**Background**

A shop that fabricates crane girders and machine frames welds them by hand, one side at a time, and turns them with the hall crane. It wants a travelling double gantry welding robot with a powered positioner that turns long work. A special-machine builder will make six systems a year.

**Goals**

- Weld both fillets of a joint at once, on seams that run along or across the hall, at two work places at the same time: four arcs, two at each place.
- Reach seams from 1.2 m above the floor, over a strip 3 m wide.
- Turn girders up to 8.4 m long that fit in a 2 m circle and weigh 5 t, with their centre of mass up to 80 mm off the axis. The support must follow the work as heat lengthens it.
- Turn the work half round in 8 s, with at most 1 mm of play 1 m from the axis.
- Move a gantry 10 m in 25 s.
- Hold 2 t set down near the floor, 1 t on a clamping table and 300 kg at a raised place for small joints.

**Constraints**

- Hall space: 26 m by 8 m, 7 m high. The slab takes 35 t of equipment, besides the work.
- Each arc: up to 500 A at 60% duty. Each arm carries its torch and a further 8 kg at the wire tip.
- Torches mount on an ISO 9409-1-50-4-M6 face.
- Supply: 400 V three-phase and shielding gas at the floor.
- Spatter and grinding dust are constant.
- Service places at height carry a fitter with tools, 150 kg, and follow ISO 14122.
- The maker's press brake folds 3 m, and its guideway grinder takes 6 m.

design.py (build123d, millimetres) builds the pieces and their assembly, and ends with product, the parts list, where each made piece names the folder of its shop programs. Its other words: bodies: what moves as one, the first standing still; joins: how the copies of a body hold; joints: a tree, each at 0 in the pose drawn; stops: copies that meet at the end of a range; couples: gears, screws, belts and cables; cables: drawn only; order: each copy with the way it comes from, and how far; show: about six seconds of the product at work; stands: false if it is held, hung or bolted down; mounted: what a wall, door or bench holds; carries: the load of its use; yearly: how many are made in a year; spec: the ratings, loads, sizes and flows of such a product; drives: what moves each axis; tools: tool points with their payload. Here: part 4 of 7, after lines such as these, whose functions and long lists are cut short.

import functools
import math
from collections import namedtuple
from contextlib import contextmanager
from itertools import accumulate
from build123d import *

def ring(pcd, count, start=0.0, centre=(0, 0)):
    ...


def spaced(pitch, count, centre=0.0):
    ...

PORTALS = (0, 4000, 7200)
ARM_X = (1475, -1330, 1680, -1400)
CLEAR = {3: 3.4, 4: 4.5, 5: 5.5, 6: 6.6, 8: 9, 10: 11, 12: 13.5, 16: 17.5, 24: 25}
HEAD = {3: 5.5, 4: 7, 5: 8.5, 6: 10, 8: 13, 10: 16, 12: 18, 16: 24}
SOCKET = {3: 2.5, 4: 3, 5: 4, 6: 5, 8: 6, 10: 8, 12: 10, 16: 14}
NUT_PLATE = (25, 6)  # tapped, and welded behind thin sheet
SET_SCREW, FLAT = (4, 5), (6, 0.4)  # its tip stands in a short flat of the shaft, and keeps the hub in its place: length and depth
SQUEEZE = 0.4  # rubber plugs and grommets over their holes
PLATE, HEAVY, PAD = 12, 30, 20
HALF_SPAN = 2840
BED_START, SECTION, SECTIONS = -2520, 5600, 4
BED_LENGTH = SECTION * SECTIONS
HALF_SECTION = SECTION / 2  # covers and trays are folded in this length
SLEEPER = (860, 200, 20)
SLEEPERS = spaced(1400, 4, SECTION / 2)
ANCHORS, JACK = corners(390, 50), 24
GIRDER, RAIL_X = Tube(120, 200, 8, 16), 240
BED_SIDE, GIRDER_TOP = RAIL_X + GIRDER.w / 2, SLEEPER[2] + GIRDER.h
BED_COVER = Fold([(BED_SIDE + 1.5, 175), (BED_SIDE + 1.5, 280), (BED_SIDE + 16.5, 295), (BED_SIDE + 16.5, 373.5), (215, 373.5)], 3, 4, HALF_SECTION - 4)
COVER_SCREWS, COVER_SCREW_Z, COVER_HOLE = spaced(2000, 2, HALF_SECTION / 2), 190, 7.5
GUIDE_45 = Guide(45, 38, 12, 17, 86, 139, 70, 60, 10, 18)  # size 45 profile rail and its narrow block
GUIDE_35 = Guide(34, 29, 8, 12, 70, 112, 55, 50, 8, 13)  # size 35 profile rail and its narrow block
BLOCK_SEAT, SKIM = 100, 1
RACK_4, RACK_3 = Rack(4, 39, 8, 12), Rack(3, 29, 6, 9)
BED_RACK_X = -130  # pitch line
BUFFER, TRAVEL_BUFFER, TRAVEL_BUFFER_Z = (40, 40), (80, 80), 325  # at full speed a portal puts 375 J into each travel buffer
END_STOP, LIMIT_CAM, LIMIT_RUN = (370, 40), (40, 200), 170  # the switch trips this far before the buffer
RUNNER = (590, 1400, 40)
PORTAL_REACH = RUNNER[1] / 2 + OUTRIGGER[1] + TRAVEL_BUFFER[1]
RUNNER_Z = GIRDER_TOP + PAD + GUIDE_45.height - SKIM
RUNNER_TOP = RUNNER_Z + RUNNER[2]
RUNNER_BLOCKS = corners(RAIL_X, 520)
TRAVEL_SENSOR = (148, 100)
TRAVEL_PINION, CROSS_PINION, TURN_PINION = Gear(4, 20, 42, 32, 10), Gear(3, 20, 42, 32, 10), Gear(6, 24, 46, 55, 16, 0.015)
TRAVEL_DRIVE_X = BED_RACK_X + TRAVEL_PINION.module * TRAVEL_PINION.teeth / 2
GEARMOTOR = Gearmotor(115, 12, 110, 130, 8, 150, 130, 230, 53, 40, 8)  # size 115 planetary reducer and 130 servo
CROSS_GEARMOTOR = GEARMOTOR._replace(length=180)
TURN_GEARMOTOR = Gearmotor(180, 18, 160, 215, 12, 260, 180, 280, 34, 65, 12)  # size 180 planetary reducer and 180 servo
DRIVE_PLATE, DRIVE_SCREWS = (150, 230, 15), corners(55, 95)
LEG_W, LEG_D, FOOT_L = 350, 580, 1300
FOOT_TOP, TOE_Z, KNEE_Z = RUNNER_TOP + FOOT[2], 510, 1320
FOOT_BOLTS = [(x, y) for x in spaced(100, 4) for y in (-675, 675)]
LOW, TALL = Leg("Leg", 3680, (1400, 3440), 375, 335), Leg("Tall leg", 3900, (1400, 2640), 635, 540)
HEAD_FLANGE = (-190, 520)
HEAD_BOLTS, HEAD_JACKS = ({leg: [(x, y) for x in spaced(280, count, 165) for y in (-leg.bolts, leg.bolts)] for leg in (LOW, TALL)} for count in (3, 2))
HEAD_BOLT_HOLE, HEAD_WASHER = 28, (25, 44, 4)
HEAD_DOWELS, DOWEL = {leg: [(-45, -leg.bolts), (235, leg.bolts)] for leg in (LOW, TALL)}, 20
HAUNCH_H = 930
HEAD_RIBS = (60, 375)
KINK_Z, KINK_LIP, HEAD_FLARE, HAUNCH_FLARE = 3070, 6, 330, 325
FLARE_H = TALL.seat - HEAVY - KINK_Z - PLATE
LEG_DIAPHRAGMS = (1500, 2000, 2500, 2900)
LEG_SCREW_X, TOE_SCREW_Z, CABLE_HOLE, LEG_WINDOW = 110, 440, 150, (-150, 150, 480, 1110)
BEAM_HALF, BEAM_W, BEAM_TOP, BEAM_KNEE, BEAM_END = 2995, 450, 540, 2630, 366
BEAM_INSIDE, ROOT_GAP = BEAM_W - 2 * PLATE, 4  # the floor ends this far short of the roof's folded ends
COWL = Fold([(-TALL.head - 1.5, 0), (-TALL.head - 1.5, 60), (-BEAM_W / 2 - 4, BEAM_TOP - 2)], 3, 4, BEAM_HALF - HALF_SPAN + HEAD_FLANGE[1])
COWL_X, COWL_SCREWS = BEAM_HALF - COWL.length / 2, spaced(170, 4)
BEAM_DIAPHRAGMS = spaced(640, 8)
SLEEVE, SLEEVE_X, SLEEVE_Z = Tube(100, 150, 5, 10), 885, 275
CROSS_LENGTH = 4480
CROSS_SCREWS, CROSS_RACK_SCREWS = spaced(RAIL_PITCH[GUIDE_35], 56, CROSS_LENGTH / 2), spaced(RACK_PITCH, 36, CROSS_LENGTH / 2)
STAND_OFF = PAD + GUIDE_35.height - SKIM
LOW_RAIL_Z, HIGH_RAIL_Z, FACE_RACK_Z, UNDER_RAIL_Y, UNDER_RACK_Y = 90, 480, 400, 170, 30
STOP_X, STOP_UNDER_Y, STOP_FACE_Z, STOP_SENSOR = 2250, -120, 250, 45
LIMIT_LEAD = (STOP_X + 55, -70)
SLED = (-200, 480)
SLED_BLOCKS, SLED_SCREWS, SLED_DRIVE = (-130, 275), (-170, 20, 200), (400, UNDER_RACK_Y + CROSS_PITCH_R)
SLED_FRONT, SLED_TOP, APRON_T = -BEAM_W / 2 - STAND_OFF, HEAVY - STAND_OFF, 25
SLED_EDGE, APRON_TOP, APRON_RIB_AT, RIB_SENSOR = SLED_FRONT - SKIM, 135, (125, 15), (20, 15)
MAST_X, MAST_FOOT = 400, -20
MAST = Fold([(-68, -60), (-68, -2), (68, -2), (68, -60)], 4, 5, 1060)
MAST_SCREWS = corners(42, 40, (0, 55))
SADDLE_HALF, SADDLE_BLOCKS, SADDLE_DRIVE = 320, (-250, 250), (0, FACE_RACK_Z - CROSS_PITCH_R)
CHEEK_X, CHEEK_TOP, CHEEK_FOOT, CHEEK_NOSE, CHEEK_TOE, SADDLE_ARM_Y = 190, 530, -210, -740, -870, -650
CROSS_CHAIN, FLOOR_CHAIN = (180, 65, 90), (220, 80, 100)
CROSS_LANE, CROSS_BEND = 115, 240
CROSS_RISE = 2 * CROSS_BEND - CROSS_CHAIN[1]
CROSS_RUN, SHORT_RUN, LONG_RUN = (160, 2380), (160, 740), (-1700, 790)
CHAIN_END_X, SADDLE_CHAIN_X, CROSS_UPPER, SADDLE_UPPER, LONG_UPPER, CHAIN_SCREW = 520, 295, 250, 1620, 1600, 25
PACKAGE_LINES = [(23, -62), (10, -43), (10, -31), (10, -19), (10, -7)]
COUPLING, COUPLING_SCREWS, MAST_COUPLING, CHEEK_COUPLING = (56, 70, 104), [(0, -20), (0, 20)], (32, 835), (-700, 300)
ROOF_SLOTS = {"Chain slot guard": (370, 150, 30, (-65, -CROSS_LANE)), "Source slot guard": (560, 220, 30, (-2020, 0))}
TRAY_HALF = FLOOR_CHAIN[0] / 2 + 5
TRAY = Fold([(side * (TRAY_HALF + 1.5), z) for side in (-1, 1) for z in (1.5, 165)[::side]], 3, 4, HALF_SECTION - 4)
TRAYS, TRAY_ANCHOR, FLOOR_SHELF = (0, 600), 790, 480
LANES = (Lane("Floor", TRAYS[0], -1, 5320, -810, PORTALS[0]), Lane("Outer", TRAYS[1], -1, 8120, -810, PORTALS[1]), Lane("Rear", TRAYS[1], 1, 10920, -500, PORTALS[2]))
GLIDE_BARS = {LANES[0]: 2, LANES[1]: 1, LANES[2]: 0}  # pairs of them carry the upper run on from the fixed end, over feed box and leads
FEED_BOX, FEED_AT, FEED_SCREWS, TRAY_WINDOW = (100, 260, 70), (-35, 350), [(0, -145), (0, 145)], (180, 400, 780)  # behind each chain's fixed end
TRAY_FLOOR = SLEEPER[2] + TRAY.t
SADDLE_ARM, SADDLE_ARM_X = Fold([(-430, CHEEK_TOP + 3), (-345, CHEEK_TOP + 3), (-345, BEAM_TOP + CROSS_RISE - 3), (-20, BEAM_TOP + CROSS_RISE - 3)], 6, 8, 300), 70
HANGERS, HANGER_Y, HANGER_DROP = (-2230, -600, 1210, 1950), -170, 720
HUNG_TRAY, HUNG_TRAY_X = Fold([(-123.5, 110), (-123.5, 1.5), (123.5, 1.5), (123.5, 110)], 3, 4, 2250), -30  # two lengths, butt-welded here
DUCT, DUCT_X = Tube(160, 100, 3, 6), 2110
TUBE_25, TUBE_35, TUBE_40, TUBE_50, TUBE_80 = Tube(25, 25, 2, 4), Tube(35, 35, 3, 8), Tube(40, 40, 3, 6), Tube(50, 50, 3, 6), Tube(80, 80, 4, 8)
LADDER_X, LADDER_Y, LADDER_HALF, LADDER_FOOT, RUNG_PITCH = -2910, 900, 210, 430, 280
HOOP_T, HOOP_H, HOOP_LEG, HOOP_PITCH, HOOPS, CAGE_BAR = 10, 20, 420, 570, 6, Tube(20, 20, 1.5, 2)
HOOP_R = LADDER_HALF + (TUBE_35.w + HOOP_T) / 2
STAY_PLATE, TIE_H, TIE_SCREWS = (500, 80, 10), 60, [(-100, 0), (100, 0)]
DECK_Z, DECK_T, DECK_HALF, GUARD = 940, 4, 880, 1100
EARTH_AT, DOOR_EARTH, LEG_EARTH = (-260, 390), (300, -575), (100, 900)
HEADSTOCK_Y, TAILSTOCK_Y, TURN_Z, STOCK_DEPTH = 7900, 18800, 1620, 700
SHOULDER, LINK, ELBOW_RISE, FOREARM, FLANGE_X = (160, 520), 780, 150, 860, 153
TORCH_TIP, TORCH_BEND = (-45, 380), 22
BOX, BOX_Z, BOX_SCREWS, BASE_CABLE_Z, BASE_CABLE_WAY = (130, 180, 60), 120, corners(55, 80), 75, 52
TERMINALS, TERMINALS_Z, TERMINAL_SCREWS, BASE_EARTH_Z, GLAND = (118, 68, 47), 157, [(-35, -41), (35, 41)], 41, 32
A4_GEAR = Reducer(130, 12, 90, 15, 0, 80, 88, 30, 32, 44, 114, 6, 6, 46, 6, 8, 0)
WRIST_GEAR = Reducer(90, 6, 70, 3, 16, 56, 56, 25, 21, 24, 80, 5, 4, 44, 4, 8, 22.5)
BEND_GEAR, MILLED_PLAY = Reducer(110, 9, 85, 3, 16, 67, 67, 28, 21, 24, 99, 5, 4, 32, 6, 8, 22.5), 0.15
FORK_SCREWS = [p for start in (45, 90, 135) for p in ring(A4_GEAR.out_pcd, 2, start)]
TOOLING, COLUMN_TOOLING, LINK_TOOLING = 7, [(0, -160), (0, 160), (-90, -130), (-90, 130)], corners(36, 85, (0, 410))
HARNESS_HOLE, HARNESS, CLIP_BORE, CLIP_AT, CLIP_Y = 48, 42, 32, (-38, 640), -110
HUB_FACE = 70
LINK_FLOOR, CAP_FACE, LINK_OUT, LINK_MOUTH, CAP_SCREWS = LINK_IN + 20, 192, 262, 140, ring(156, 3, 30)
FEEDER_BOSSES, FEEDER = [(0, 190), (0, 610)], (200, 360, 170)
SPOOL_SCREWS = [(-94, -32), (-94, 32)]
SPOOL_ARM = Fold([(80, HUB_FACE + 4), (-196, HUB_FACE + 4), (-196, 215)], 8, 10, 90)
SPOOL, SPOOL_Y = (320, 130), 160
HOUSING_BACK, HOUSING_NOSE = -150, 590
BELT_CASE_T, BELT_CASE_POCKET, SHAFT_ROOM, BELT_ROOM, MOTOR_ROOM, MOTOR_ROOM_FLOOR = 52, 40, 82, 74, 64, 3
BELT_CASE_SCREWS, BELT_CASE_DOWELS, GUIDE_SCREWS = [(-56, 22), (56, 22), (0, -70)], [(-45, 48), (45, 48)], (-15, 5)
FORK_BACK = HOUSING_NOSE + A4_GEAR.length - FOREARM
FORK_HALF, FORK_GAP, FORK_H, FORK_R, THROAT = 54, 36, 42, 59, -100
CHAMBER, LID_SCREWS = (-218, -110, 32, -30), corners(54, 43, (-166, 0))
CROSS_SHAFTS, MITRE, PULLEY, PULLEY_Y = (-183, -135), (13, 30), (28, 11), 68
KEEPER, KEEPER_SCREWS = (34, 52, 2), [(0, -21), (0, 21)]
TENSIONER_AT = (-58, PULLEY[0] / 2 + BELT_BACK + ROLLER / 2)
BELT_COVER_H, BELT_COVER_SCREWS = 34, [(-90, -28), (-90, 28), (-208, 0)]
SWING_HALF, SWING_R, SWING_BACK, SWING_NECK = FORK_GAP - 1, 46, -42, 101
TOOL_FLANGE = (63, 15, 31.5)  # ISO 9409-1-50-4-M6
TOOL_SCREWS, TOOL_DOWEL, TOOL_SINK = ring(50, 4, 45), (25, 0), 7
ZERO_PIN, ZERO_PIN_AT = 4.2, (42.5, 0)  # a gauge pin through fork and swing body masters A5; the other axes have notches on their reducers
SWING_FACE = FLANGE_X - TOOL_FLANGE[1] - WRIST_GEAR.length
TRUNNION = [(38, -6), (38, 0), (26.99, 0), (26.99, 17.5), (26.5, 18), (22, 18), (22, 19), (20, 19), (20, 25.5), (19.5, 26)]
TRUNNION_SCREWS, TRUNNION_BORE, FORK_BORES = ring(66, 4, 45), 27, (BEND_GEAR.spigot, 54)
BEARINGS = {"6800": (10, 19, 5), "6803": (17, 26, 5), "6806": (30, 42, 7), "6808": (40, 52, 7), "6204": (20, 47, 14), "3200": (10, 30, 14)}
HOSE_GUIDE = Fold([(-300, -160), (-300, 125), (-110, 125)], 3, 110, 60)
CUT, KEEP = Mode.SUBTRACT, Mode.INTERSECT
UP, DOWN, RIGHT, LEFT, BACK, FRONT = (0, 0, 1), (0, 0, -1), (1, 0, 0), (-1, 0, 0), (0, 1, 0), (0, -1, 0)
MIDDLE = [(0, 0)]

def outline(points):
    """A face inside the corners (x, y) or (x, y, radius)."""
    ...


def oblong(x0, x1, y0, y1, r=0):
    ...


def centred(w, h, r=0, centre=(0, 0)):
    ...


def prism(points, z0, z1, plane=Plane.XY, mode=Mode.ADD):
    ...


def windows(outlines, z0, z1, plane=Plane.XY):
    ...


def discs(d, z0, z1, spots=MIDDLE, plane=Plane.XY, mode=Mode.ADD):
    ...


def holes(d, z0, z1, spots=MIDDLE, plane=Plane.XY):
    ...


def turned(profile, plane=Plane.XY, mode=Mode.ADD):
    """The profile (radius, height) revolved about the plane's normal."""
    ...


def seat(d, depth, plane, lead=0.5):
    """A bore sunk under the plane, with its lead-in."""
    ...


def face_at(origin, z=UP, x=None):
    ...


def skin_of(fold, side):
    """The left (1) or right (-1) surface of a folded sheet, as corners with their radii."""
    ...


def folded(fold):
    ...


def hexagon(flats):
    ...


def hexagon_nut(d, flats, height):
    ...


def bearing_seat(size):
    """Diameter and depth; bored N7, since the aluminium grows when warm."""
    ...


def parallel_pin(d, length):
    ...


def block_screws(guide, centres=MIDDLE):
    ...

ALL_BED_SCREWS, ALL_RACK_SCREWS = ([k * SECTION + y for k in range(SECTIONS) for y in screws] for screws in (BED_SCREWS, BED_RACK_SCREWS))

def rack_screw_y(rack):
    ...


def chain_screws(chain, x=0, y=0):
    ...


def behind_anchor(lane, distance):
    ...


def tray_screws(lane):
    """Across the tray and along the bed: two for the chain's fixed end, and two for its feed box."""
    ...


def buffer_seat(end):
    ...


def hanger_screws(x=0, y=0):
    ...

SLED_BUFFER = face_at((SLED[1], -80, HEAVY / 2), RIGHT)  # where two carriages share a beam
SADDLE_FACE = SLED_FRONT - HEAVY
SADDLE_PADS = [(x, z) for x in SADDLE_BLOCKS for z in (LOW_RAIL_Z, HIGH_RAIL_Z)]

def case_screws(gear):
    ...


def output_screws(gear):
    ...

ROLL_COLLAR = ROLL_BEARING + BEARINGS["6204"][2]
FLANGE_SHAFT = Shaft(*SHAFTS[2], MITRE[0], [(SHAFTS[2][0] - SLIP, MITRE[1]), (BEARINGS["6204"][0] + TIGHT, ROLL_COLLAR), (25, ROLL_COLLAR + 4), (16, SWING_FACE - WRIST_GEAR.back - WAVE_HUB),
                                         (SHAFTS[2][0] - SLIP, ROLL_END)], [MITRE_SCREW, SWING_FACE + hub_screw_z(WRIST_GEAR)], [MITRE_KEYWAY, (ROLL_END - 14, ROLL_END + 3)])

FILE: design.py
def fork_outline(inset=0.0):
    h, r = FORK_H - inset, FORK_R - inset
    side = [(FORK_BACK + inset, h, 4), (THROAT + 5, h, 100), (-35, r, 100), (r, r, r)]
    return [(x, -y, radius) for x, y, radius in side] + side[::-1]


FORK_SIDES = [face_at((0, -FORK_HALF, 0), FRONT), face_at((0, FORK_HALF, 0), BACK)]
FORK_REAR = face_at((FORK_BACK, 0, 0), LEFT)


def make_wrist_fork():
    with BuildPart() as fork:
        prism(fork_outline(), -FORK_HALF, FORK_HALF, Plane.XZ)
        windows([oblong(THROAT, 100, -FORK_GAP, FORK_GAP, 11)], -FORK_R, FORK_R)
        windows([oblong(*CHAMBER[:2], -CHAMBER[2], CHAMBER[2], 11)], CHAMBER[3], FORK_R)
        holes(4, FORK_H - 9, FORK_H, LID_SCREWS)
        seat(A4_GEAR.pilot, 3, FORK_REAR)
        holes(bearing_seat("6803")[0], -8, 0, plane=FORK_REAR)
        holes(23, -25, 0, plane=FORK_REAR)
        holes(CLEAR[A4_GEAR.out_screw], -25, 0, FORK_SCREWS, FORK_REAR)
        holes(TOOLING, CHAMBER[1] - 1, THROAT, FORK_SCREWS, Plane.YZ)  # let a driver reach those screws
        holes(ZERO_PIN, FORK_GAP - FORK_HALF, 0, [ZERO_PIN_AT], FORK_SIDES[1])
        holes(bearing_seat("6800")[0], THROAT - BEARINGS["6800"][2], THROAT, plane=Plane.YZ)
        holes(15, CHAMBER[1], THROAT, plane=Plane.YZ)
        for side, x, bore, spots in zip(FORK_SIDES, CROSS_SHAFTS, FORK_BORES, (case_screws(BEND_GEAR), TRUNNION_SCREWS)):
            seat(bore, FORK_HALF - FORK_GAP, side)
            holes(5, FORK_GAP - FORK_HALF, 0, spots, side)
            seat(*bearing_seat("3200"), side.shift_origin(side.from_local_coords((x, 0))))
            holes(25, CHAMBER[2] - FORK_HALF - 1, 0, [(x, 0)], side)
            holes(4, -9, 0, BELT_COVER_SCREWS + [(x, y) for _, y in KEEPER_SCREWS], side)
            holes(5, -10, 0, [TENSIONER_AT], side)
    return fork.part


def make_bearing_keeper():
    with BuildPart() as keeper:
        prism(centred(*KEEPER[:2], 12), 0, KEEPER[2])
        holes(26, 0, KEEPER[2])
        holes(CLEAR[4], 0, KEEPER[2], KEEPER_SCREWS)
    return keeper.part


def make_fork_lid():
    """Shuts the greased gear chamber; flange sealant seals it, as it does the belt case"""
    with BuildPart() as lid:
        prism(oblong(-228, -104, -50, 50, 8), 0, 3)
        holes(CLEAR[4], 0, 3, LID_SCREWS)
    return lid.part


def make_belt_cover():
    h = BELT_COVER_H
    with BuildPart() as cover:
        loft([Pos(0, 0, z) * outline(fork_outline(inset)) for z, inset in ((0, 0), (13, 0.5), (h - 7, 4), (h - 2, 10), (h, 18))], ruled=True)
        loft([Pos(0, 0, z) * outline(fork_outline(inset)) for z, inset in ((0, 3), (13, 3.5), (h - 8, 7), (h - 3, 16))], ruled=True, mode=CUT)
        discs(12, 0, h - 3, BELT_COVER_SCREWS)
        holes(CLEAR[4], 0, h, BELT_COVER_SCREWS)
        holes(8, 18, h, BELT_COVER_SCREWS)
    return cover.part


SWING_PROFILE = [(SWING_R - 10, SWING_BACK), (SWING_R, SWING_BACK + 10), (SWING_R, SWING_FACE)]
SWING_BORES = (42, 48, -27)  # along the flange's axis, across it, and the floor of that one


def make_swing_body():
    front = Plane.YZ.offset(SWING_FACE)
    with BuildPart() as body:
        turned([(0, SWING_BACK), *SWING_PROFILE, (0, SWING_FACE)], Plane.YZ)
        windows([oblong(SWING_BACK, SWING_NECK, SWING_HALF, SWING_R), oblong(SWING_BACK, SWING_NECK, -SWING_R, -SWING_HALF)], -SWING_R, SWING_R)
        seat(WRIST_GEAR.spigot, 4, front)
        holes(SWING_BORES[0], 5, SWING_FACE, plane=Plane.YZ)
        holes(SWING_BORES[1], ROLL_COLLAR, SWING_FACE, plane=Plane.YZ)
        seat(*bearing_seat("6204"), Plane.YZ.offset(ROLL_COLLAR))
        holes(TOOLING, -SWING_R, 0, [(FLANGE_SHAFT.flats[1], 0)])  # reaches the wave generator's set screw
        holes(ZERO_PIN, -6, 0, [ZERO_PIN_AT], face_at((0, SWING_HALF, 0), BACK))
        holes(WRIST_GEAR.screw, -12, 0, case_screws(WRIST_GEAR), front)
        seat(*bearing_seat("6808"), face_at((0, SWING_HALF, 0), BACK))
        holes(SWING_BORES[1], -SWING_HALF, -SWING_BORES[2], plane=Plane.XZ)
        seat(WRIST_GEAR.pilot, 4, face_at((0, -SWING_HALF, 0), FRONT))
        holes(CLEAR[BEND_GEAR.out_screw], -SWING_HALF, SWING_BORES[2], output_screws(BEND_GEAR), face_at((0, 0, 0), BACK))
    return body.part


def make_trunnion():
    with BuildPart() as trunnion:
        turned([(TRUNNION_BORE / 2, TRUNNION[0][1]), *TRUNNION, (TRUNNION_BORE / 2, TRUNNION[-1][1])])
        seat(*bearing_seat("3200"), face_at((0, 0, TRUNNION[0][1]), DOWN))
        holes(CLEAR[5], TRUNNION[0][1], 0, TRUNNION_SCREWS)
        holes(4, TRUNNION[0][1], TRUNNION[0][1] + 9, KEEPER_SCREWS)
    return trunnion.part


def make_tool_flange():
    d, t, pilot = TOOL_FLANGE
    with BuildPart() as flange:
        turned([(WRIST_GEAR.pilot / 2, 0), (d / 2, 0), (d / 2, t - 0.5), (d / 2 - 0.5, t), (WRIST_GEAR.pilot / 2, t)])
        seat(pilot, 6, Plane.XY.offset(t))
        holes(6, 0, t, [*TOOL_SCREWS, TOOL_DOWEL])
        holes(CLEAR[WRIST_GEAR.out_screw], 0, t, output_screws(WRIST_GEAR))
        holes(HEAD[WRIST_GEAR.out_screw] + 0.5, t - TOOL_SINK, t, output_screws(WRIST_GEAR))
    return flange.part


# Arm: covers and welding gear

def make_hub_cap():
    with BuildPart() as cap:
        turned([(0, 9), (52, 9), (66, 2), (66, -4), (LINK_MOUTH / 2 - 0.4, -4), (LINK_MOUTH / 2 - 0.4, 0), (85, 0), (85, 4, 2), (69, 4), (53, 12, 20), (0, 12)])
        holes(CLEAR[5], 0, 4, CAP_SCREWS)
    return cap.part


def make_connection_box():
    w, h, depth = BOX
    with BuildPart() as box:
        prism(centred(w, h, 10), 0, depth)
        fillet(box.edges().group_by(Axis.Z)[-1], 5)
        prism(centred(w - 6, h - 6, 7), 0, depth - 4, mode=CUT)
        discs(16, 0, depth - 3, BOX_SCREWS)
        holes(CLEAR[4], 0, depth, BOX_SCREWS)
        holes(9, 5, depth, BOX_SCREWS)
        holes(GLAND + 0.5, -w, w, [(BASE_CABLE_Z - BOX_Z, depth / 2)], Plane.YZ)  # cable entries
    return box.part


def cable_gland(bore):
    with BuildPart() as gland:
        prism(hexagon(36), 0, 6)
        turned([(0, -11), (GLAND / 2, -11), (GLAND / 2, 10), (19, 10), (19, 30, 5), (0, 30)])
        holes(bore, -11, 30)
    return gland.part


def make_cable_gland():
    return cable_gland(25)


def make_data_gland():
    return cable_gland(12)


def make_gland_nut():
    return hexagon_nut(GLAND, 38, 6)


def make_earth_screw():
    with BuildPart() as screw:
        discs(5, -8, 0)
        discs(10, 0, 2)  # toothed washer and ring lug
        discs(HEAD[5], 2, 7)
        prism(hexagon(SOCKET[5]), 4, 7, mode=CUT)
    return screw.part


def make_terminal_block():
    w, h, depth = TERMINALS
    with BuildPart() as block:
        prism(centred(w - 32, h + 26, 4), 0, 3)
        prism(centred(w, h), 3, depth)
        holes(CLEAR[4], 0, 3, TERMINAL_SCREWS)
    return block.part


def make_harness_grommet():
    with BuildPart() as sleeve:
        turned(oblong(HARNESS / 2, (HARNESS_HOLE + SQUEEZE) / 2, 0, 20))
    return sleeve.part


def make_harness_clip():
    """The barbs of its stem are left off"""
    with BuildPart() as clip:
        discs(CLIP_BORE + 5, -6, 6)
        discs(TOOLING, 0, 36, plane=Plane.YZ)
        holes(CLIP_BORE, -6, 6)
    return clip.part


def make_hole_plug():
    return parallel_pin(TOOLING + SQUEEZE, 7)


def spool_screws():
    return [(-25, 0), (25, 0)]


def make_spool_arm():
    middle = SPOOL_ARM.length / 2
    with BuildPart() as arm:
        folded(SPOOL_ARM)
        holes(CLEAR[8], -HUB_FACE - SPOOL_ARM.t, -HUB_FACE, [(SHOULDER[0] + x, middle + z) for x, z in SPOOL_SCREWS], Plane.XZ)
        holes(CLEAR[8], -210, -180, [(SPOOL_Y + y, middle) for y, _ in spool_screws()], Plane.YZ)
    return arm.part


def make_spool_holder():
    r, depth = SPOOL[0] / 2, SPOOL[1]
    with BuildPart() as holder:
        turned([(0, 0), (r - 6, 0, 10), (r - 4, 45), (r, 45), (r, 55), (r - 4, 55), (r - 12, depth - 8, 22), (60, depth), (0, depth)])
        holes(8, 0, 16, spool_screws())
    return holder.part

def make_wire_feeder():
    w, length, depth = FEEDER
    (_, first), (_, last) = FEEDER_BOSSES
    middle = (first + last) / 2
    with BuildPart() as feeder:
        prism([(middle - length / 2, 6), (middle + length / 2, 6), (middle + length / 2, depth, 20), (middle - length / 2, depth, 80)], -w / 2, w / 2, Plane.YZ)
        prism(oblong(-40, 40, first - 15, last + 15, 10), 0, 6)  # insulated foot
        discs(44, -middle - length / 2 - 35, -middle, [(0, 90)], Plane.XZ)  # torch socket
        discs(16, -middle - length / 2 - 20, -middle, [(-60, 60), (-60, 120), (60, 90)], Plane.XZ)  # water and gas
        prism(centred(w - 40, length - 140, 12, (0, middle + 30)), depth, depth + 2)  # door over the rolls
        prism(centred(14, 40, 4, (w / 2 - 35, middle + 30)), depth, depth + 6)  # and its catch
        holes(CLEAR[8], 0, 6, FEEDER_BOSSES)
    return feeder.part


def make_hose_guide():
    with BuildPart() as guide:
        folded(HOSE_GUIDE)
    return guide.part


def guide_screws():
    return [(HOUSING_BACK - BELT_CASE_T / 2, z) for z in GUIDE_SCREWS]


def make_guide_web():
    edge = skin_of(HOSE_GUIDE, -1)
    with BuildPart() as web:
        prism([*edge, (edge[-1][0], 85, 10), (-160, 60, 20), (-160, -35, 10), (-250, -35, 30), (-262, edge[0][1], 10)], 0, 6)
        holes(CLEAR[6], 0, 6, guide_screws())
    return web.part


def make_torch():
    """Crash mount, swan neck, gas nozzle and seam sensor."""
    x, z = TORCH_TIP
    way = Vector(UP).rotate(Axis.Y, -TORCH_BEND)
    bend = Vector(x, 0, z) - way * (x / way.X)
    with BuildPart() as torch:
        turned([(0, -4), (TOOL_FLANGE[2] / 2 - 0.02, -4), (TOOL_FLANGE[2] / 2 - 0.02, 0), (34, 0), (34, 8), (18, 8), (18, 100), (13, 115), (0, 115)])
        discs(5.98, -6, 0, [TOOL_DOWEL])
        with BuildLine() as neck:
            FilletPolyline((0, 0, 110), bend, Vector(x, 0, z) - way * 60, radius=60)
        with BuildSketch(Plane.XY.offset(110)):
            Circle(9)
        sweep(path=neck.line)
        turned([(0, -62), (13, -62), (13, -30), (9, -12), (0.6, -12), (0.6, 0), (0, 0)], Plane((x, 0, z), z_dir=way))
        prism(oblong(-62, -10, -11, 11, 4), 45, 105)
        holes(CLEAR[6], 0, 8, TOOL_SCREWS)
    return torch.part


# Putting it together

PLACES, BODIES, JOINS, JOINTS, COUPLES, DRIVES, STOPS, TOOLS, CABLES, MOUNTED, ORDER = {}, {"floor": []}, [], [], [], [], [], [], [], [], []
BENCH, SOCKETS, TROUGHS = [ORDER], {}, {x: [] for x in TRAYS}
HERE, ABOUT = Location(), Rot(0, 0, 180)


def at(origin, z=UP, x=None):
    return Location(face_at(origin, z, x))


def rib_at(origin, x, y, t):
    return at(origin, tuple(Vector(x).cross(Vector(y))), x) * Pos(0, 0, -t / 2)


def listed(copies):
    return [copies] if isinstance(copies, str) else list(copies)


class Fitter:
    """A frame on a body. What it puts there goes into the assembly, the bodies, the joins and the order."""

    def __init__(self, frame, body):
        self.frame, self.body = frame, body

    def on(self, place=HERE, body=None):
        return Fitter(self.frame * place, body or self.body)

    def point(self, p=(0, 0, 0)):
        return [round(v, 3) for v in (self.frame * Pos(*p)).position]

    def way(self, d=UP):
        return [round(v, 7) for v in ((self.frame * Pos(*d)).position - self.frame.position).normalized()]

    def copy(self, piece, place=HERE):
        PLACES.setdefault(piece, []).append(self.frame * place)
        BODIES.setdefault(self.body, []).append(name := f"{piece}-{len(PLACES[piece])}")
        return name

    def step(self, copies, way=UP, far=300):
        """way: where the copies come from, or a list of moves from their place outward."""
        moves = {"path": [[v * math.hypot(*move) for v in self.way(move)] for move in way]} if isinstance(way, list) else {"from": self.way(way), "travel": far}
        BENCH[-1].append({"put": list(copies), **(moves if BENCH[-1] else {})})
        return copies

    def put(self, piece, *places, way=UP, far=300, **joins):
        copies = self.step([self.copy(piece, place) for place in places or [HERE]], way, far)
        JOINS.extend([copy, other, kind] for kind, others in joins.items() for other in listed(others) for copy in copies)
        return copies if len(copies) > 1 else copies[0]

    def screws(self, d, length, spots=MIDDLE, z=0, way=UP, kind="Screw", far=0):
        return self.put(f"{kind} M{d}x{length}", *[at((x, y, z), way) for x, y in spots], way=way, far=far or length + 5)

    def side_screws(self, d, length, spots, z, way, k, onward=(), clear=3):
        """Screws behind a flange, which are offered up from both sides along x (k = 0) or y (1)."""
        for side in (-1, 1):
            moves = [tuple(Vector(way) * (length + clear)), (150 * side * (1 - k), 150 * side * k, 0), *onward]
            self.put(f"Screw M{d}x{length}", *[at((*p, z), way) for p in spots if p[k] * side > 0], way=moves)

    def set_screw(self, d, z):
        """Through a hub, onto the flat of a shaft of this diameter."""
        self.put("Set screw", at((0, d / 2 - FLAT[1] + SET_SCREW[1], z), BACK), way=BACK, far=45)

    def bearing(self, size, inner, housing=None, way=UP, far=60, join="press"):
        """Both rings; the outer one is fast in the housing, or floats. Gives the inner one."""
        rings = self.step([self.copy(f"Bearing {size} outer"), self.on(body=inner).copy(f"Bearing {size} inner")], way, far)
        if housing:
            JOINS.append([rings[0], housing, join])
        return rings[1]

    def joint(self, name, moves=None, kind="hinge", axis=UP, span=None, **words):
        JOINTS.append({"name": name, "type": kind, "on": self.body, "moves": moves or name, "at": self.point(), "axis": self.way(axis), **({"range": list(span)} if span else {}), **words})
        return self.on(body=moves or name)

    @contextmanager
    def aside(self, name, way=UP, far=300):
        BENCH.append(steps := [])
        yield
        BENCH.pop()
        ORDER.append({"group": name, "steps": steps})
        self.step(["@" + name], way, far)

    def via(self, p, d):
        return [self.body, self.point(p), self.way(d)]

    def socket(self, name, p, d, straight=25):
        """Where a cable ends, and the way that its plug goes in."""
        SOCKETS[name] = [self.via(tuple(Vector(p) - Vector(d) * straight), d), self.via(p, d)]


def cable(d, *through, finish="black rubber"):
    CABLES.append({"d": d, "finish": finish, "through": list(through)})


FLOOR = Fitter(HERE, "floor")
SIDES = {"left": Pos(-HALF_SPAN, 0), "right": Pos(HALF_SPAN, 0) * ABOUT}
STOCKS = {"headstock": FLOOR.on(Pos(0, HEADSTOCK_Y)), "tailstock": FLOOR.on(Pos(0, TAILSTOCK_Y) * ABOUT, "tailstock slide")}
Bed = namedtuple("Bed", "rack rack_frame stops")
Rider = namedtuple("Rider", "name reach bumpers")  # a portal or carriage: where its two ends stand along the track, and the copies there


def fit_bed(side):
    bed = FLOOR.on(Pos(0, BED_START + BED_LENGTH / 2) * SIDES[side])
    stops = {}
    for k, middle in enumerate(spaced(SECTION, SECTIONS)):
        part, back = (bed.on(Pos(0, middle) * turn * Pos(0, -SECTION / 2)) for turn in (HERE, ABOUT))
        sleepers = part.put("Sleeper", *[Pos(0, y) for y in SLEEPERS])
        if side == "right":
            fit_trays(back, sleepers[:1:-1])
            fit_trays(back.on(Pos(0, HALF_SECTION)), sleepers[1::-1])
        girders = []
        for half in (part, back):
            girders.append(girder := half.put("Girder", at((RAIL_X, SECTION, GIRDER_TOP - GIRDER.h / 2), FRONT), weld=sleepers))
            half.put("Travel rail pad", at((RAIL_X, 0, GIRDER_TOP + PAD), UP, BACK), weld=girder)
            brackets = half.put("Foot bracket", *[at((BED_SIDE, y, SLEEPER[2]), UP, FRONT) for y in SLEEPERS], weld=girder)
            JOINS.extend([bracket, sleeper, "weld"] for bracket, sleeper in zip(brackets, sleepers if half is part else sleepers[::-1]))
        part.put("Travel rack pad", at((BED_RACK_X, SECTION, GIRDER_TOP), UP, FRONT), weld=girders[1])
        for end in [-1] * (k == 0) + [1] * (k == SECTIONS - 1):
            stops[round(bed.way((0, end, 0))[1])] = bed.put("End stop", at((RAIL_X, end * BED_LENGTH / 2, 0), (0, end, 0), (-end, 0, 0)), way=(0, end, 0), weld=girders[0])
            bed.put("Limit cam", Pos(RAIL_X - GIRDER.w / 2, end * (BED_LENGTH / 2 - PORTAL_REACH - LIMIT_RUN + LIMIT_CAM[1] / 2) + TRAVEL_SENSOR[1]), weld=girders[0])
        MOUNTED.extend(sleepers)
        part.put("Anchor", *[Pos(x, y + dy) for x, dy in ANCHORS for y in SLEEPERS])
    return Bed(None, bed.on(at((BED_RACK_X, BED_LENGTH / 2, GIRDER_TOP), UP, FRONT)), stops)


def fit_rail(rail, guide, piece, blocks, screws, clamps=()):
    """A rail with its blocks and clamps on it: (body, place along the rail) for each. They are pushed aside for the screws under them. Gives their copies."""
    riders = [rail.on(body=body).copy(f"{piece} {kind}", Pos(x, 0)) for kind, places in (("block", blocks), ("clamp", clamps)) for body, x in places]
    parts = rail.step([rail.copy(f"{piece} rail"), *riders])
    covered = [x for x in screws if any(abs(x - middle) < guide.block_l / 2 + guide.screw for _, middle in (*blocks, *clamps))]
    for row in ([x for x in screws if x not in covered], covered):
        rail.screws(guide.screw, 35 if guide is GUIDE_45 else 30, [(x, 0) for x in row], guide.h - guide.sink)
    BENCH[-1][-1]["aside"] = dict.fromkeys(riders, [v * (guide.block_l + 2 * guide.screw) for v in rail.way(RIGHT)])
    return parts


def fit_rack(frame, rack, piece, screws):
    copy = frame.put(piece)
    frame.screws(rack.screw, 55 if rack is RACK_4 else 40, [(x, rack_screw_y(rack)) for x in screws], rack.size)
    return copy


def fit_guides(side, bed):
    for x in (-RAIL_X, RAIL_X):
        rail = FLOOR.on(at((SIDES[side].position.X + x, BED_START, GIRDER_TOP + PAD), UP, BACK))
        fit_rail(rail, GUIDE_45, "Travel", [(f"portal {n}", y + dy - BED_START) for n, y in enumerate(PORTALS, 1) for _, dy in RUNNER_BLOCKS[:2]], ALL_BED_SCREWS)
    return bed._replace(rack=fit_rack(bed.rack_frame, RACK_4, "Travel rack", ALL_RACK_SCREWS))


def fit_bed_covers(side):
    for middle in spaced(HALF_SECTION, 2 * SECTIONS, BED_START + BED_LENGTH / 2):
        for turn in (HERE, ABOUT):
            half = FLOOR.on(Pos(0, middle) * SIDES[side] * turn * Pos(0, -HALF_SECTION / 2))
            half.put("Bed cover", at((0, HALF_SECTION - 2, 0), FRONT), way=RIGHT, far=120)
            half.on(at((BED_SIDE + BED_COVER.t, 0, 0), RIGHT)).screws(6, 12, [(y, COVER_SCREW_Z) for y in COVER_SCREWS])


def fit_trays(part, sleepers):
    """Both trays of half a section, on its two sleepers."""
    start, places = part.point()[1], SLEEPERS[:2]
    feet = [part.put("Tray foot", Pos(0, y), weld=sleeper) for y, sleeper in zip(places, sleepers)]
    for x in TRAYS:
        TROUGHS[x].append((start, tray := part.put("Chain tray", at((x, HALF_SECTION - 2, SLEEPER[2]), FRONT), weld=feet if x else sleepers)))
        if nuts := [Pos(x + u, y - start, SLEEPER[2] - NUT_PLATE[1]) for lane in LANES if lane.x == x for u, y in tray_screws(lane) if 0 < y - start < HALF_SECTION]:
            part.put("Nut plate M6", *nuts, way=RIGHT, weld=tray)
    for y, foot in zip(places, feet):
        part.put("Tray bracket", rib_at((TRAYS[1] + TRAY_HALF + TRAY.t, y, SLEEPER[2]), RIGHT, UP, 6), weld=[tray, foot])
    part.put("Anchor", *[Pos(TRAY_ANCHOR, y) for y in places])


def fit_lane(lane):
    tray = FLOOR.on(Pos(HALF_SPAN + lane.x, 0, TRAY_FLOOR))
    for y in (lane.anchor + k * HALF_SECTION for k in range(GLIDE_BARS[lane])):
        tray.put("Glide bar", *[at((side * (TRAY_HALF - TUBE_25.w / 2), y + 2, FLOOR_CHAIN[1] - TUBE_25.h / 2), BACK) for side in (-1, 1)],
                 weld=[trough for start, trough in TROUGHS[lane.x] if abs(start - y) < HALF_SECTION])
    fit_chain(tray.on(at((0, lane.anchor, 0), UP, (0, lane.way, 0))), f"{lane.name} chain run", FLOOR_CHAIN, 0, 16)
    feed = tray.on(Pos(FEED_AT[0], behind_anchor(lane, FEED_AT[1])))
    feed.put("Feed box")
    feed.screws(6, 16, FEED_SCREWS, 6)


def fit_chain(start, piece, chain, z, length):
    start.put(piece)
    start.screws(6, length, chain_screws(chain), z + 6)


def fit_pinion(drive, kind, name, turn, unit=GEARMOTOR, gear=TRAVEL_PINION, washer="Pinion washer", way=DOWN):
    """The gearmotor on its face, and the keyed and bonded pinion with its end washer."""
    shaft = drive.joint(name).on(Rot(0, 0, turn))
    _, servo, output = drive.step([drive.copy(f"{kind} reducer"), drive.copy(f"{kind} servo"), shaft.copy(f"{kind} output")], way)
    if unit is TURN_GEARMOTOR:
        drive.side_screws(unit.screw, 40, ring(unit.pcd, 4, 45), -unit.t, DOWN, 1, way[1:], HEAVY)
    else:
        drive.side_screws(unit.screw, 25, ring(unit.pcd, 4, 45), -unit.t, DOWN, 0)
    drive.socket(name, (0, -unit.motor / 2 - 25, 50 - unit.case - unit.length), BACK)
    pinion = shaft.put(f"{kind} pinion", Pos(0, 0, unit.shoulder), glue=output)
    shaft.put(washer, Pos(0, 0, unit.shoulder + gear.width))
    shaft.screws(10, 25, z=unit.shoulder + gear.width + unit.washer)
    return pinion, [servo, output]


def fit_rack_drive(drive, kind, gear, name, slide, axis, rack, rack_frame, rated):
    under = kind == "Travel"
    radius = gear.module * gear.teeth / 2
    along = (rack_frame.frame.inverse() * drive.frame).position.X
    tooth = Vector(rack_frame.way((*ring(2, 1, -90 - math.degrees((along - math.pi * gear.module / 2) / radius))[0], 0)))
    turn = math.degrees(math.atan2(tooth.dot(Vector(drive.way(BACK))), tooth.dot(Vector(drive.way(RIGHT)))))
    with drive.aside(name, UP if under else DOWN, 450):
        drive.put("Drive plate")
        pinion, motor = fit_pinion(drive, kind, name, turn, GEARMOTOR if under else CROSS_GEARMOTOR, gear)
    if under:
        drive.screws(10, 55, DRIVE_SCREWS, -RUNNER[2], DOWN)
    else:
        drive.screws(10, 45, DRIVE_SCREWS, DRIVE_PLATE[2] + HEAVY)
    sense = Vector(rack_frame.way(BACK)).cross(Vector(axis)).dot(Vector(drive.way()))
    COUPLES.append({"follows": name, "drive": slide, "ratio": sense * math.degrees(1 / radius), "between": [pinion, rack]})
    DRIVES.append({"joint": slide, "by": motor, "rated": rated, "peak": 2 * rated, "speed": 500, "brake": True})


def fit_running_gear(foot, n, side, bed):
    plate = foot.on(Pos(0, 0, RUNNER_Z))
    with plate.aside(f"running gear {n} {side}"):
        plate.put("Running plate")
        fit_rack_drive(plate.on(at((TRAVEL_DRIVE_X, 0, 0), DOWN)), "Travel", TRAVEL_PINION, f"travel {n} {side} pinion", f"travel {n}", BACK, bed.rack, bed.rack_frame, 3700)
        buffers = {round(plate.way((0, end, 0))[1]): plate.on(Location(buffer_seat(end))).put("Travel buffer", far=25) for end in (-1, 1)}
        plate.put("Limit switch", Pos(*TRAVEL_SENSOR, RUNNER[2]), far=60)
        plate.socket(f"travel {n} {side} limit", (*TRAVEL_SENSOR, RUNNER[2] + 18), DOWN)
    plate.screws(GUIDE_45.block_screw, 55, block_screws(GUIDE_45, RUNNER_BLOCKS), RUNNER[2])
    return buffers


def fit_curved_head(foot, sides, faces):
    neck = LOW.seat - HEAVY
    cheeks = foot.put("Haunch cheek", *[at((0, y, neck - HAUNCH_H), FRONT) for y in (LEG_D / 2, PLATE - LEG_D / 2)], way=RIGHT, weld=sides[1])
    foot.put("Haunch plate", at((0, LEG_D / 2 - PLATE, neck - HAUNCH_H), FRONT), way=RIGHT, far=400, weld=cheeks)
    head = foot.put("Head flange", Pos(0, 0, neck), weld=[*sides, *cheeks])
    for x, walls in zip(HEAD_RIBS, (faces, cheeks)):
        for end, wall in zip((1, -1), walls):
            foot.put("Head rib", rib_at((x, end * LEG_D / 2, neck), (0, end, 0), DOWN, PLATE), way=(0, end, 0), weld=[head, wall])


def fit_flared_head(foot, sides, faces):
    kink, head = foot.put("Kink plate", Pos(0, 0, KINK_Z), weld=[*sides, *faces]), foot.on(Pos(0, 0, KINK_Z + PLATE))
    flares = head.put("Flare side", *[at((x, 0, 0), RIGHT) for x in (-LEG_W / 2, LEG_W / 2 - PLATE)], weld=kink)
    for turn in (HERE, ABOUT):
        head.on(turn).put("Flare face", at((0, LEG_D / 2, 0), (0, -FLARE_H, HEAD_FLARE), (0, HEAD_FLARE, FLARE_H)), way=BACK, weld=flares)
    cheeks = head.put("Straight cheek", *[at((LEG_W / 2, y, 0), FRONT) for y in (LEG_D / 2, PLATE - LEG_D / 2)], way=RIGHT, weld=[kink, flares[1]])
    head.put("Straight haunch", at((LEG_W / 2 + PLATE, 0, 0), (-FLARE_H, 0, HAUNCH_FLARE), (HAUNCH_FLARE, 0, FLARE_H)), way=RIGHT, weld=cheeks)
    head.put("Wide head flange", Pos(0, 0, FLARE_H), weld=[*flares, *cheeks])


def fit_leg(foot, leg, name):
    with foot.aside(name, far=500):
        outer = foot.put(f"{leg.name} outer side", at((-LEG_W / 2, 0, 0), RIGHT))
        foot.put("Earth stud", at((PLATE - LEG_W / 2, *LEG_EARTH), RIGHT), way=RIGHT, weld=outer)
        foot.put("Leg diaphragm", *[Pos(0, 0, z) for z in LEG_DIAPHRAGMS], way=RIGHT, weld=outer)
        faces = [foot.on(turn).put(f"{leg.name} face", at((PLATE - LEG_W / 2, 0, 0), RIGHT), way=BACK, weld=outer) for turn in (HERE, ABOUT)]
        inner = foot.put(f"{leg.name} inner side", at((LEG_W / 2 - PLATE, 0, 0), RIGHT), way=RIGHT, weld=faces)
        foot.put("Foot flange", Pos(0, 0, RUNNER_TOP), way=DOWN, weld=[outer, inner, *faces])
        (fit_flared_head if leg is TALL else fit_curved_head)(foot, [outer, inner], faces)
    foot.screws(16, 55, FOOT_BOLTS, FOOT_TOP)


def fit_beam(beam, n, leg, blocks):
    """Gives the rack, its frame and the two buffers."""
    on_face = leg is TALL
    web_piece, roof_piece, flange_piece = ("Plain web", "Square roof", "Wide beam flange") if on_face else ("Beam web", "Beam roof", "Beam flange")
    front, under = -BEAM_W / 2 - PAD, HEAVY - PAD
    second = at((-CROSS_LENGTH / 2, front, HIGH_RAIL_Z), FRONT) if on_face else at((-CROSS_LENGTH / 2, UNDER_RAIL_Y, under), DOWN)
    rails = [beam.on(at((-CROSS_LENGTH / 2, front, LOW_RAIL_Z), FRONT)), beam.on(second)]
    rack_frame = beam.on(at((CROSS_LENGTH / 2, front, FACE_RACK_Z), FRONT, LEFT) if on_face else at((CROSS_LENGTH / 2, UNDER_RACK_Y, under), DOWN, LEFT))
    stop = beam.on(at((0, -BEAM_W / 2, STOP_FACE_Z), RIGHT, UP) if on_face else at((0, STOP_UNDER_Y, HEAVY), RIGHT, FRONT))
    with beam.aside(f"beam {n}"):
        rear = beam.put(web_piece, at((0, BEAM_W / 2, 0), FRONT))
        floor = beam.put("Beam floor", Pos(0, 0, HEAVY), way=FRONT, weld=rear)
        if not on_face:
            beam.put("Lifting sleeve", *[at((x, BEAM_INSIDE / 2, SLEEVE_Z), FRONT) for x in (-SLEEVE_X, SLEEVE_X)], way=FRONT, far=500, weld=rear)
        beam.put("Beam diaphragm", *[at((x - 5, 0, 0), RIGHT) for x in BEAM_DIAPHRAGMS], way=FRONT, far=500, weld=[rear, floor])
        roof = beam.put(roof_piece, at((0, BEAM_INSIDE / 2, 0), FRONT), way=FRONT, far=500, weld=rear)
        web = beam.put(web_piece, at((0, -BEAM_INSIDE / 2, 0), FRONT), way=FRONT, weld=[floor, roof])
        flanges = beam.put(flange_piece, *SIDES.values(), way=DOWN, weld=[rear, web, floor])
        for end, flange in zip((-1, 1), flanges):
            for way, wall in ((FRONT, web), (BACK, rear)):
                for piece, x in (("Beam gusset", HALF_SPAN - HEAD_FLANGE[1] + PLATE), ("End gusset", BEAM_HALF - PLATE / 2)):
                    if on_face:
                        beam.put("Cowl gusset", rib_at((end * x, 0, 0), (0, -way[1], 0), UP, PLATE), way=way, far=450, weld=[flange, wall])
                    else:
                        beam.put(piece, rib_at((end * x, way[1] * BEAM_W / 2, HEAVY), way, UP, PLATE), way=way, weld=[flange, wall])
        carrier = web if on_face else floor
        for rail, wall in zip(rails, (web, carrier)):
            rail.put("Cross rail pad", weld=wall)
        rack_frame.put("Cross rack pad", weld=carrier)
        stop.put("Cross stop", Pos(0, 0, -STOP_X - PAD), Pos(0, 0, STOP_X), way=BACK, weld=carrier)
        buffers = {}
        for end in (-1, 1):
            buffers[end] = stop.on(at((0, STAND_OFF + HEAVY / 2, end * STOP_X), (0, 0, -end))).put("Buffer", far=20)
            stop.on(at((STOP_SENSOR, STAND_OFF + HEAVY / 2, end * (STOP_X + PAD)), (0, 0, end))).put("Range switch", far=36)
            beam.put("Lead grommet", at((end * LIMIT_LEAD[0], LIMIT_LEAD[1], HEAVY), DOWN), way=DOWN, far=20, press=floor)
            stop.socket(f"cross {n} limit {end}", (STOP_SENSOR, STAND_OFF + HEAVY / 2, end * (STOP_X + PAD + 18)), (0, 0, -end), 5)
        for guard, slot in ROOF_SLOTS.items():
            beam.put(guard, Pos(*slot[3], BEAM_TOP), glue=roof)
        for rail in rails:
            fit_rail(rail, GUIDE_35, "Cross", [(body, x + CROSS_LENGTH / 2) for body, x in blocks], CROSS_SCREWS)
        rack = fit_rack(rack_frame, RACK_3, "Cross rack", CROSS_RACK_SCREWS)
    for place, flange in zip(SIDES.values(), flanges):
        head = beam.on(place)
        head.screws(16, 70, HEAD_JACKS[leg], 70, kind="Bolt")
        head.put("Head washer", *[Pos(x, y, HEAVY) for x, y in HEAD_BOLTS[leg]])
        head.screws(24, 60, HEAD_BOLTS[leg], HEAVY + HEAD_WASHER[2], kind="Bolt")
        head.put("Dowel", *[Pos(x, y, -20) for x, y in HEAD_DOWELS[leg]], press=flange)
    return rack, rack_frame, buffers


def shared_track(riders, ends, stops):
    """Gives each rider its slide: it runs until its buffer meets the end stop, or a neighbour that stands at its own end of the track."""
    spans = {}
    for i, rider in enumerate(riders):
        low, high = (sum(other.reach[1] - other.reach[0] for other in others) for others in (riders[:i], riders[i + 1:]))
        spans[rider.name] = (ends[0] + low - rider.reach[0], ends[1] - high - rider.reach[1])
    for i, rider in enumerate(riders):
        parked = {other.name: spans[other.name][k > i] for k, other in enumerate(riders) if k != i}
        next(joint for joint in JOINTS if joint["name"] == rider.name).update(range=list(spans[rider.name]), **({"after": parked} if parked else {}))
        for end, value in zip((-1, 1), spans[rider.name]):
            met = riders[i + end].bumpers[-end] if 0 <= i + end < len(riders) else stops[end]
            STOPS.append({"joint": rider.name, "at": value, "between": [rider.bumpers[end], met]})


def cross_axis(beam, k, edges, bumpers):
    x = ARM_X[k - 1]
    beam.on(Pos(x, SLED_FRONT + GUIDE_35.height / 2, LOW_RAIL_Z)).joint(f"cross {k}", f"carriage {k}", "slide", RIGHT)
    return Rider(f"cross {k}", [x + edge for edge in edges], dict(zip((-1, 1), bumpers)))


def fit_coupling(face, k, wall):
    _, h, depth = COUPLING
    face.put("Hose coupling")
    face.screws(6, wall + 8, COUPLING_SCREWS, -wall, DOWN)
    for _, y in PACKAGE_LINES:
        face.socket(f"coupling {k} {y}", (0, h / 2, 11 - 1.2 * y), FRONT, 100)
    face.socket(f"package {k}", (0, -h / 2, depth / 2 + 10), BACK, 100)


def fit_distance_switch(face, name, **way):
    """It looks at the next portal or carriage, and stops both 140 before their buffers meet"""
    face.put("Distance switch", **way)
    face.socket(name, (0, 0, 18), DOWN)


def fit_sled(beam, k, rack, rack_frame, lane=-CROSS_LANE, chain="Cross", run=CROSS_RUN):
    sled = beam.on(Pos(ARM_X[k - 1], 0), f"carriage {k}")
    plate, apron = sled.on(Pos(0, 0, SLED_TOP - HEAVY)), sled.on(at((0, SLED_FRONT, 0), FRONT))
    with sled.aside(f"carriage {k}", DOWN):
        slab = plate.put("Sled plate")
        nose, bumper = (BUFFER[1], plate.on(Location(SLED_BUFFER)).put("Buffer", far=20)) if k == 4 else (0, slab)
        rider = cross_axis(beam, k, (SLED[0], SLED[1] + nose), (slab, bumper))
        fit_rack_drive(plate.on(Pos(*SLED_DRIVE, -DRIVE_PLATE[2])), "Cross", CROSS_PINION, f"cross {k} pinion", f"cross {k}", RIGHT, rack, rack_frame, 3000)
    plate.screws(8, 40, block_screws(GUIDE_35, [(x, UNDER_RAIL_Y) for x in SLED_BLOCKS]), 0, DOWN)
    root = SLED_FRONT - APRON_T
    rib = sled.on(rib_at((APRON_RIB_AT[0], root, APRON_RIB_AT[1]), FRONT, UP, PLATE))
    with apron.aside(f"apron {k}"):
        rib.put("Apron rib", way=RIGHT, weld=apron.put("Sled apron"))
    if k == 3:
        fit_distance_switch(rib.on(at((*RIB_SENSOR, 0), DOWN)), "carriage distance", far=35)
    apron.screws(8, 35, block_screws(GUIDE_35, [(x, LOW_RAIL_Z) for x in SLED_BLOCKS]), APRON_T)
    apron.screws(12, 45, [(x, SLED_TOP - HEAVY / 2) for x in SLED_SCREWS], APRON_T)
    fit_chain(beam.on(Pos(run[0], lane, BEAM_TOP)), f"{chain} chain run", CROSS_CHAIN, 0, 16)
    with sled.aside(f"mast {k}", FRONT, 600):
        mast = sled.put("Cable mast", Pos(MAST_X, root, MAST_FOOT))
        shelf = sled.put("Mast shelf" if lane < 0 else "Long mast shelf", Pos(0, 0, BEAM_TOP + CROSS_RISE - 6), way=BACK, weld=mast)
        sled.put("Mast gusset", rib_at((MAST_X + 50, root, BEAM_TOP + CROSS_RISE - 6), BACK, DOWN, 6), way=BACK, far=600, weld=[mast, shelf])
    apron.screws(10, 25, [(MAST_X + x, z) for x, z in MAST_SCREWS], APRON_T + MAST.t)
    fit_chain(sled.on(Pos(CHAIN_END_X, lane, BEAM_TOP)), f"{chain} chain bend", CROSS_CHAIN, CROSS_RISE, 12)
    fit_coupling(sled.on(at((MAST_X + MAST_COUPLING[0], root - MAST.t, MAST_COUPLING[1]), FRONT)), k, MAST.t)
    return sled, plate, rider


def fit_saddle(beam, k, rack, rack_frame):
    saddle = beam.on(Pos(ARM_X[k - 1], 0), f"carriage {k}")
    face = saddle.on(at((0, SLED_FRONT, 0), FRONT))
    with saddle.aside(f"carriage {k}", FRONT):
        plate = face.put("Saddle plate")
        rider = cross_axis(beam, k, (-SADDLE_HALF, SADDLE_HALF), (plate, plate))
        cheeks = saddle.put("Saddle cheek", *[at((x, 0, 0), RIGHT) for x in (-CHEEK_X - PLATE, CHEEK_X)], way=FRONT, weld=plate)
        saddle.put("Saddle foot", Pos(0, 0, CHEEK_FOOT - HEAVY), way=DOWN, weld=cheeks)
        for end, cheek in zip((-1, 1), cheeks):
            saddle.put("Saddle rib", *[rib_at((end * (CHEEK_X + PLATE), SADDLE_FACE, z), (end, 0, 0), FRONT, PLATE) for z in (170, 400)], way=(end, 0, 0), weld=[plate, cheek])
        slope = Vector(0, CHEEK_NOSE - CHEEK_TOE, CHEEK_TOP - CHEEK_FOOT).normalized()
        saddle.put("Saddle panel", rib_at((0, CHEEK_TOE + 10, CHEEK_FOOT + 1), RIGHT, tuple(slope), 6), way=FRONT, weld=cheeks)
        top = saddle.put("Saddle panel", at((0, SADDLE_FACE, CHEEK_TOP), DOWN), weld=cheeks)
        saddle.put("Saddle chain arm", at((SADDLE_ARM_X, 0, 0), RIGHT), weld=top)
        fit_rack_drive(face.on(at((*SADDLE_DRIVE, HEAVY + DRIVE_PLATE[2]), DOWN)), "Cross", CROSS_PINION, f"cross {k} pinion", f"cross {k}", RIGHT, rack, rack_frame, 3000)
    face.screws(8, 40, block_screws(GUIDE_35, SADDLE_PADS), HEAVY, far=300)
    fit_chain(beam.on(Pos(SHORT_RUN[0], -CROSS_LANE, BEAM_TOP)), "Short chain run", CROSS_CHAIN, 0, 16)
    fit_chain(saddle.on(Pos(SADDLE_CHAIN_X, -CROSS_LANE, BEAM_TOP)), "Saddle chain bend", CROSS_CHAIN, CROSS_RISE, 12)
    fit_coupling(saddle.on(at((CHEEK_X + PLATE, *CHEEK_COUPLING), RIGHT)), k, PLATE)
    return saddle, saddle.on(Pos(0, SADDLE_ARM_Y, CHEEK_FOOT - HEAVY + SKIM)), rider


def fit_cowls(beam):
    for turn in (HERE, ABOUT):
        for x in (-COWL_X, COWL_X):
            corner = beam.on(turn * Pos(x, 0))
            corner.put("Beam cowl", at((-COWL.length / 2, 0, 0), RIGHT), way=FRONT, far=100)
            corner.on(at((0, -TALL.head, HEAVY / 2), FRONT)).screws(8, 16, [(u, 0) for u in COWL_SCREWS], COWL.t)


def fit_hanging_frame(beam):
    top = HEAVY - 10
    foot = top - HANGER_DROP
    with beam.aside("hanging frame", DOWN):
        seam = beam.on(at((HUNG_TRAY_X, HANGER_Y + 150, foot + TUBE_50.h), RIGHT))
        first = seam.put("Hung tray", Pos(0, 0, -HUNG_TRAY.length))
        trays = [first, seam.put("Hung tray", weld=first)]
        for x in HANGERS:
            arm = beam.put("Hanger arm", at((x, HANGER_Y + TUBE_50.w / 2, foot + TUBE_50.h / 2), BACK), way=DOWN, weld=trays[x > HUNG_TRAY_X])
            post = beam.put("Hanger post", Pos(x, HANGER_Y, foot), way=FRONT, weld=arm)
            beam.put("Hanger pad", Pos(x, HANGER_Y, top), weld=post)
        beam.put("Hung duct", Pos(DUCT_X, HANGER_Y + 90, foot + TUBE_50.h + HUNG_TRAY.t), weld=trays[1])
    beam.screws(12, 20, [p for x in HANGERS for p in hanger_screws(x, HANGER_Y)], top, DOWN)


def ladder_head(end):
    return at((LADDER_X, end * DECK_HALF, DECK_Z - DECK_T - TUBE_50.h - TIE_H / 2), (0, end, 0))


def fit_ladder(portal, leg, n, end):
    out, top = (0, end, 0), leg.seat + DECK_Z
    ladder = portal.on(Pos(LADDER_X, end * LADDER_Y))
    cage = ladder.on(at((0, end * (HOOP_LEG - TUBE_35.h / 2), top + GUARD - 20 - HOOP_PITCH * (HOOPS - 1)), UP, (end, 0, 0)))
    plates = [portal.on(at((LADDER_X, end * LEG_D / 2, z), out)) for z in leg.stays]
    head = portal.on(Pos(0, 0, leg.seat) * ladder_head(end))
    with portal.aside(f"ladder {n}", out):
        first = ladder.put("Tall stile" if leg is TALL else "Stile", Pos(-LADDER_HALF, 0, LADDER_FOOT))
        levels = range(top - 12, LADDER_FOOT + 100, -RUNG_PITCH)
        rungs = ladder.put("Rung", *[at((TUBE_35.w / 2 - LADDER_HALF, 0, z), RIGHT) for z in levels], way=RIGHT, weld=first)
        ladder.put("Step plate", Pos(0, 0, levels[-1] + TUBE_25.h / 2), way=RIGHT, far=450, weld=rungs[-1])
        stiles = [first, ladder.put("Tall stile" if leg is TALL else "Stile", Pos(LADDER_HALF, 0, LADDER_FOOT), way=RIGHT, weld=rungs)]
        head.put("Ladder tie", way=DOWN, weld=stiles)
        hoops = cage.put("Hoop", *[Pos(0, 0, k * HOOP_PITCH) for k in range(HOOPS)], way=BACK, weld=stiles)
        cage.put("Cage bar", *[Rot(0, 0, a) * Pos(HOOP_R - (HOOP_T + CAGE_BAR.w) / 2 - 0.14, 0, -HOOP_H / 2) for a in spaced(45, 5, 90)], far=3000, weld=hoops)
        for plate, z in zip(plates, leg.stays):
            stays = []
            for x, stile in zip((-LADDER_HALF, LADDER_HALF), stiles):
                stays.append(plate.put("Ladder stay", Pos(x, 0, STAY_PLATE[2]), way=DOWN, weld=stile))
                ladder.put("Stay gusset", *[rib_at((x, -end * TUBE_35.h / 2, z + up * TUBE_25.h / 2), (0, -end, 0), (0, 0, up), 4) for up in (-1, 1)], way=(x, 0, 0), weld=[stile, stays[-1]])
            plate.put("Stay plate", way=DOWN, weld=stays)
        for x, stile in zip((-LADDER_HALF, LADDER_HALF), stiles):
            ladder.put("Stile foot", Pos(x, 0, LADDER_FOOT), way=DOWN, weld=stile)
    head.screws(12, 35, TIE_SCREWS, PAD)
    for plate in plates:
        plate.screws(12, 25, [(-HALF_SPAN - LADDER_X + x, 0) for x in (-LEG_SCREW_X, LEG_SCREW_X)], STAY_PLATE[2])
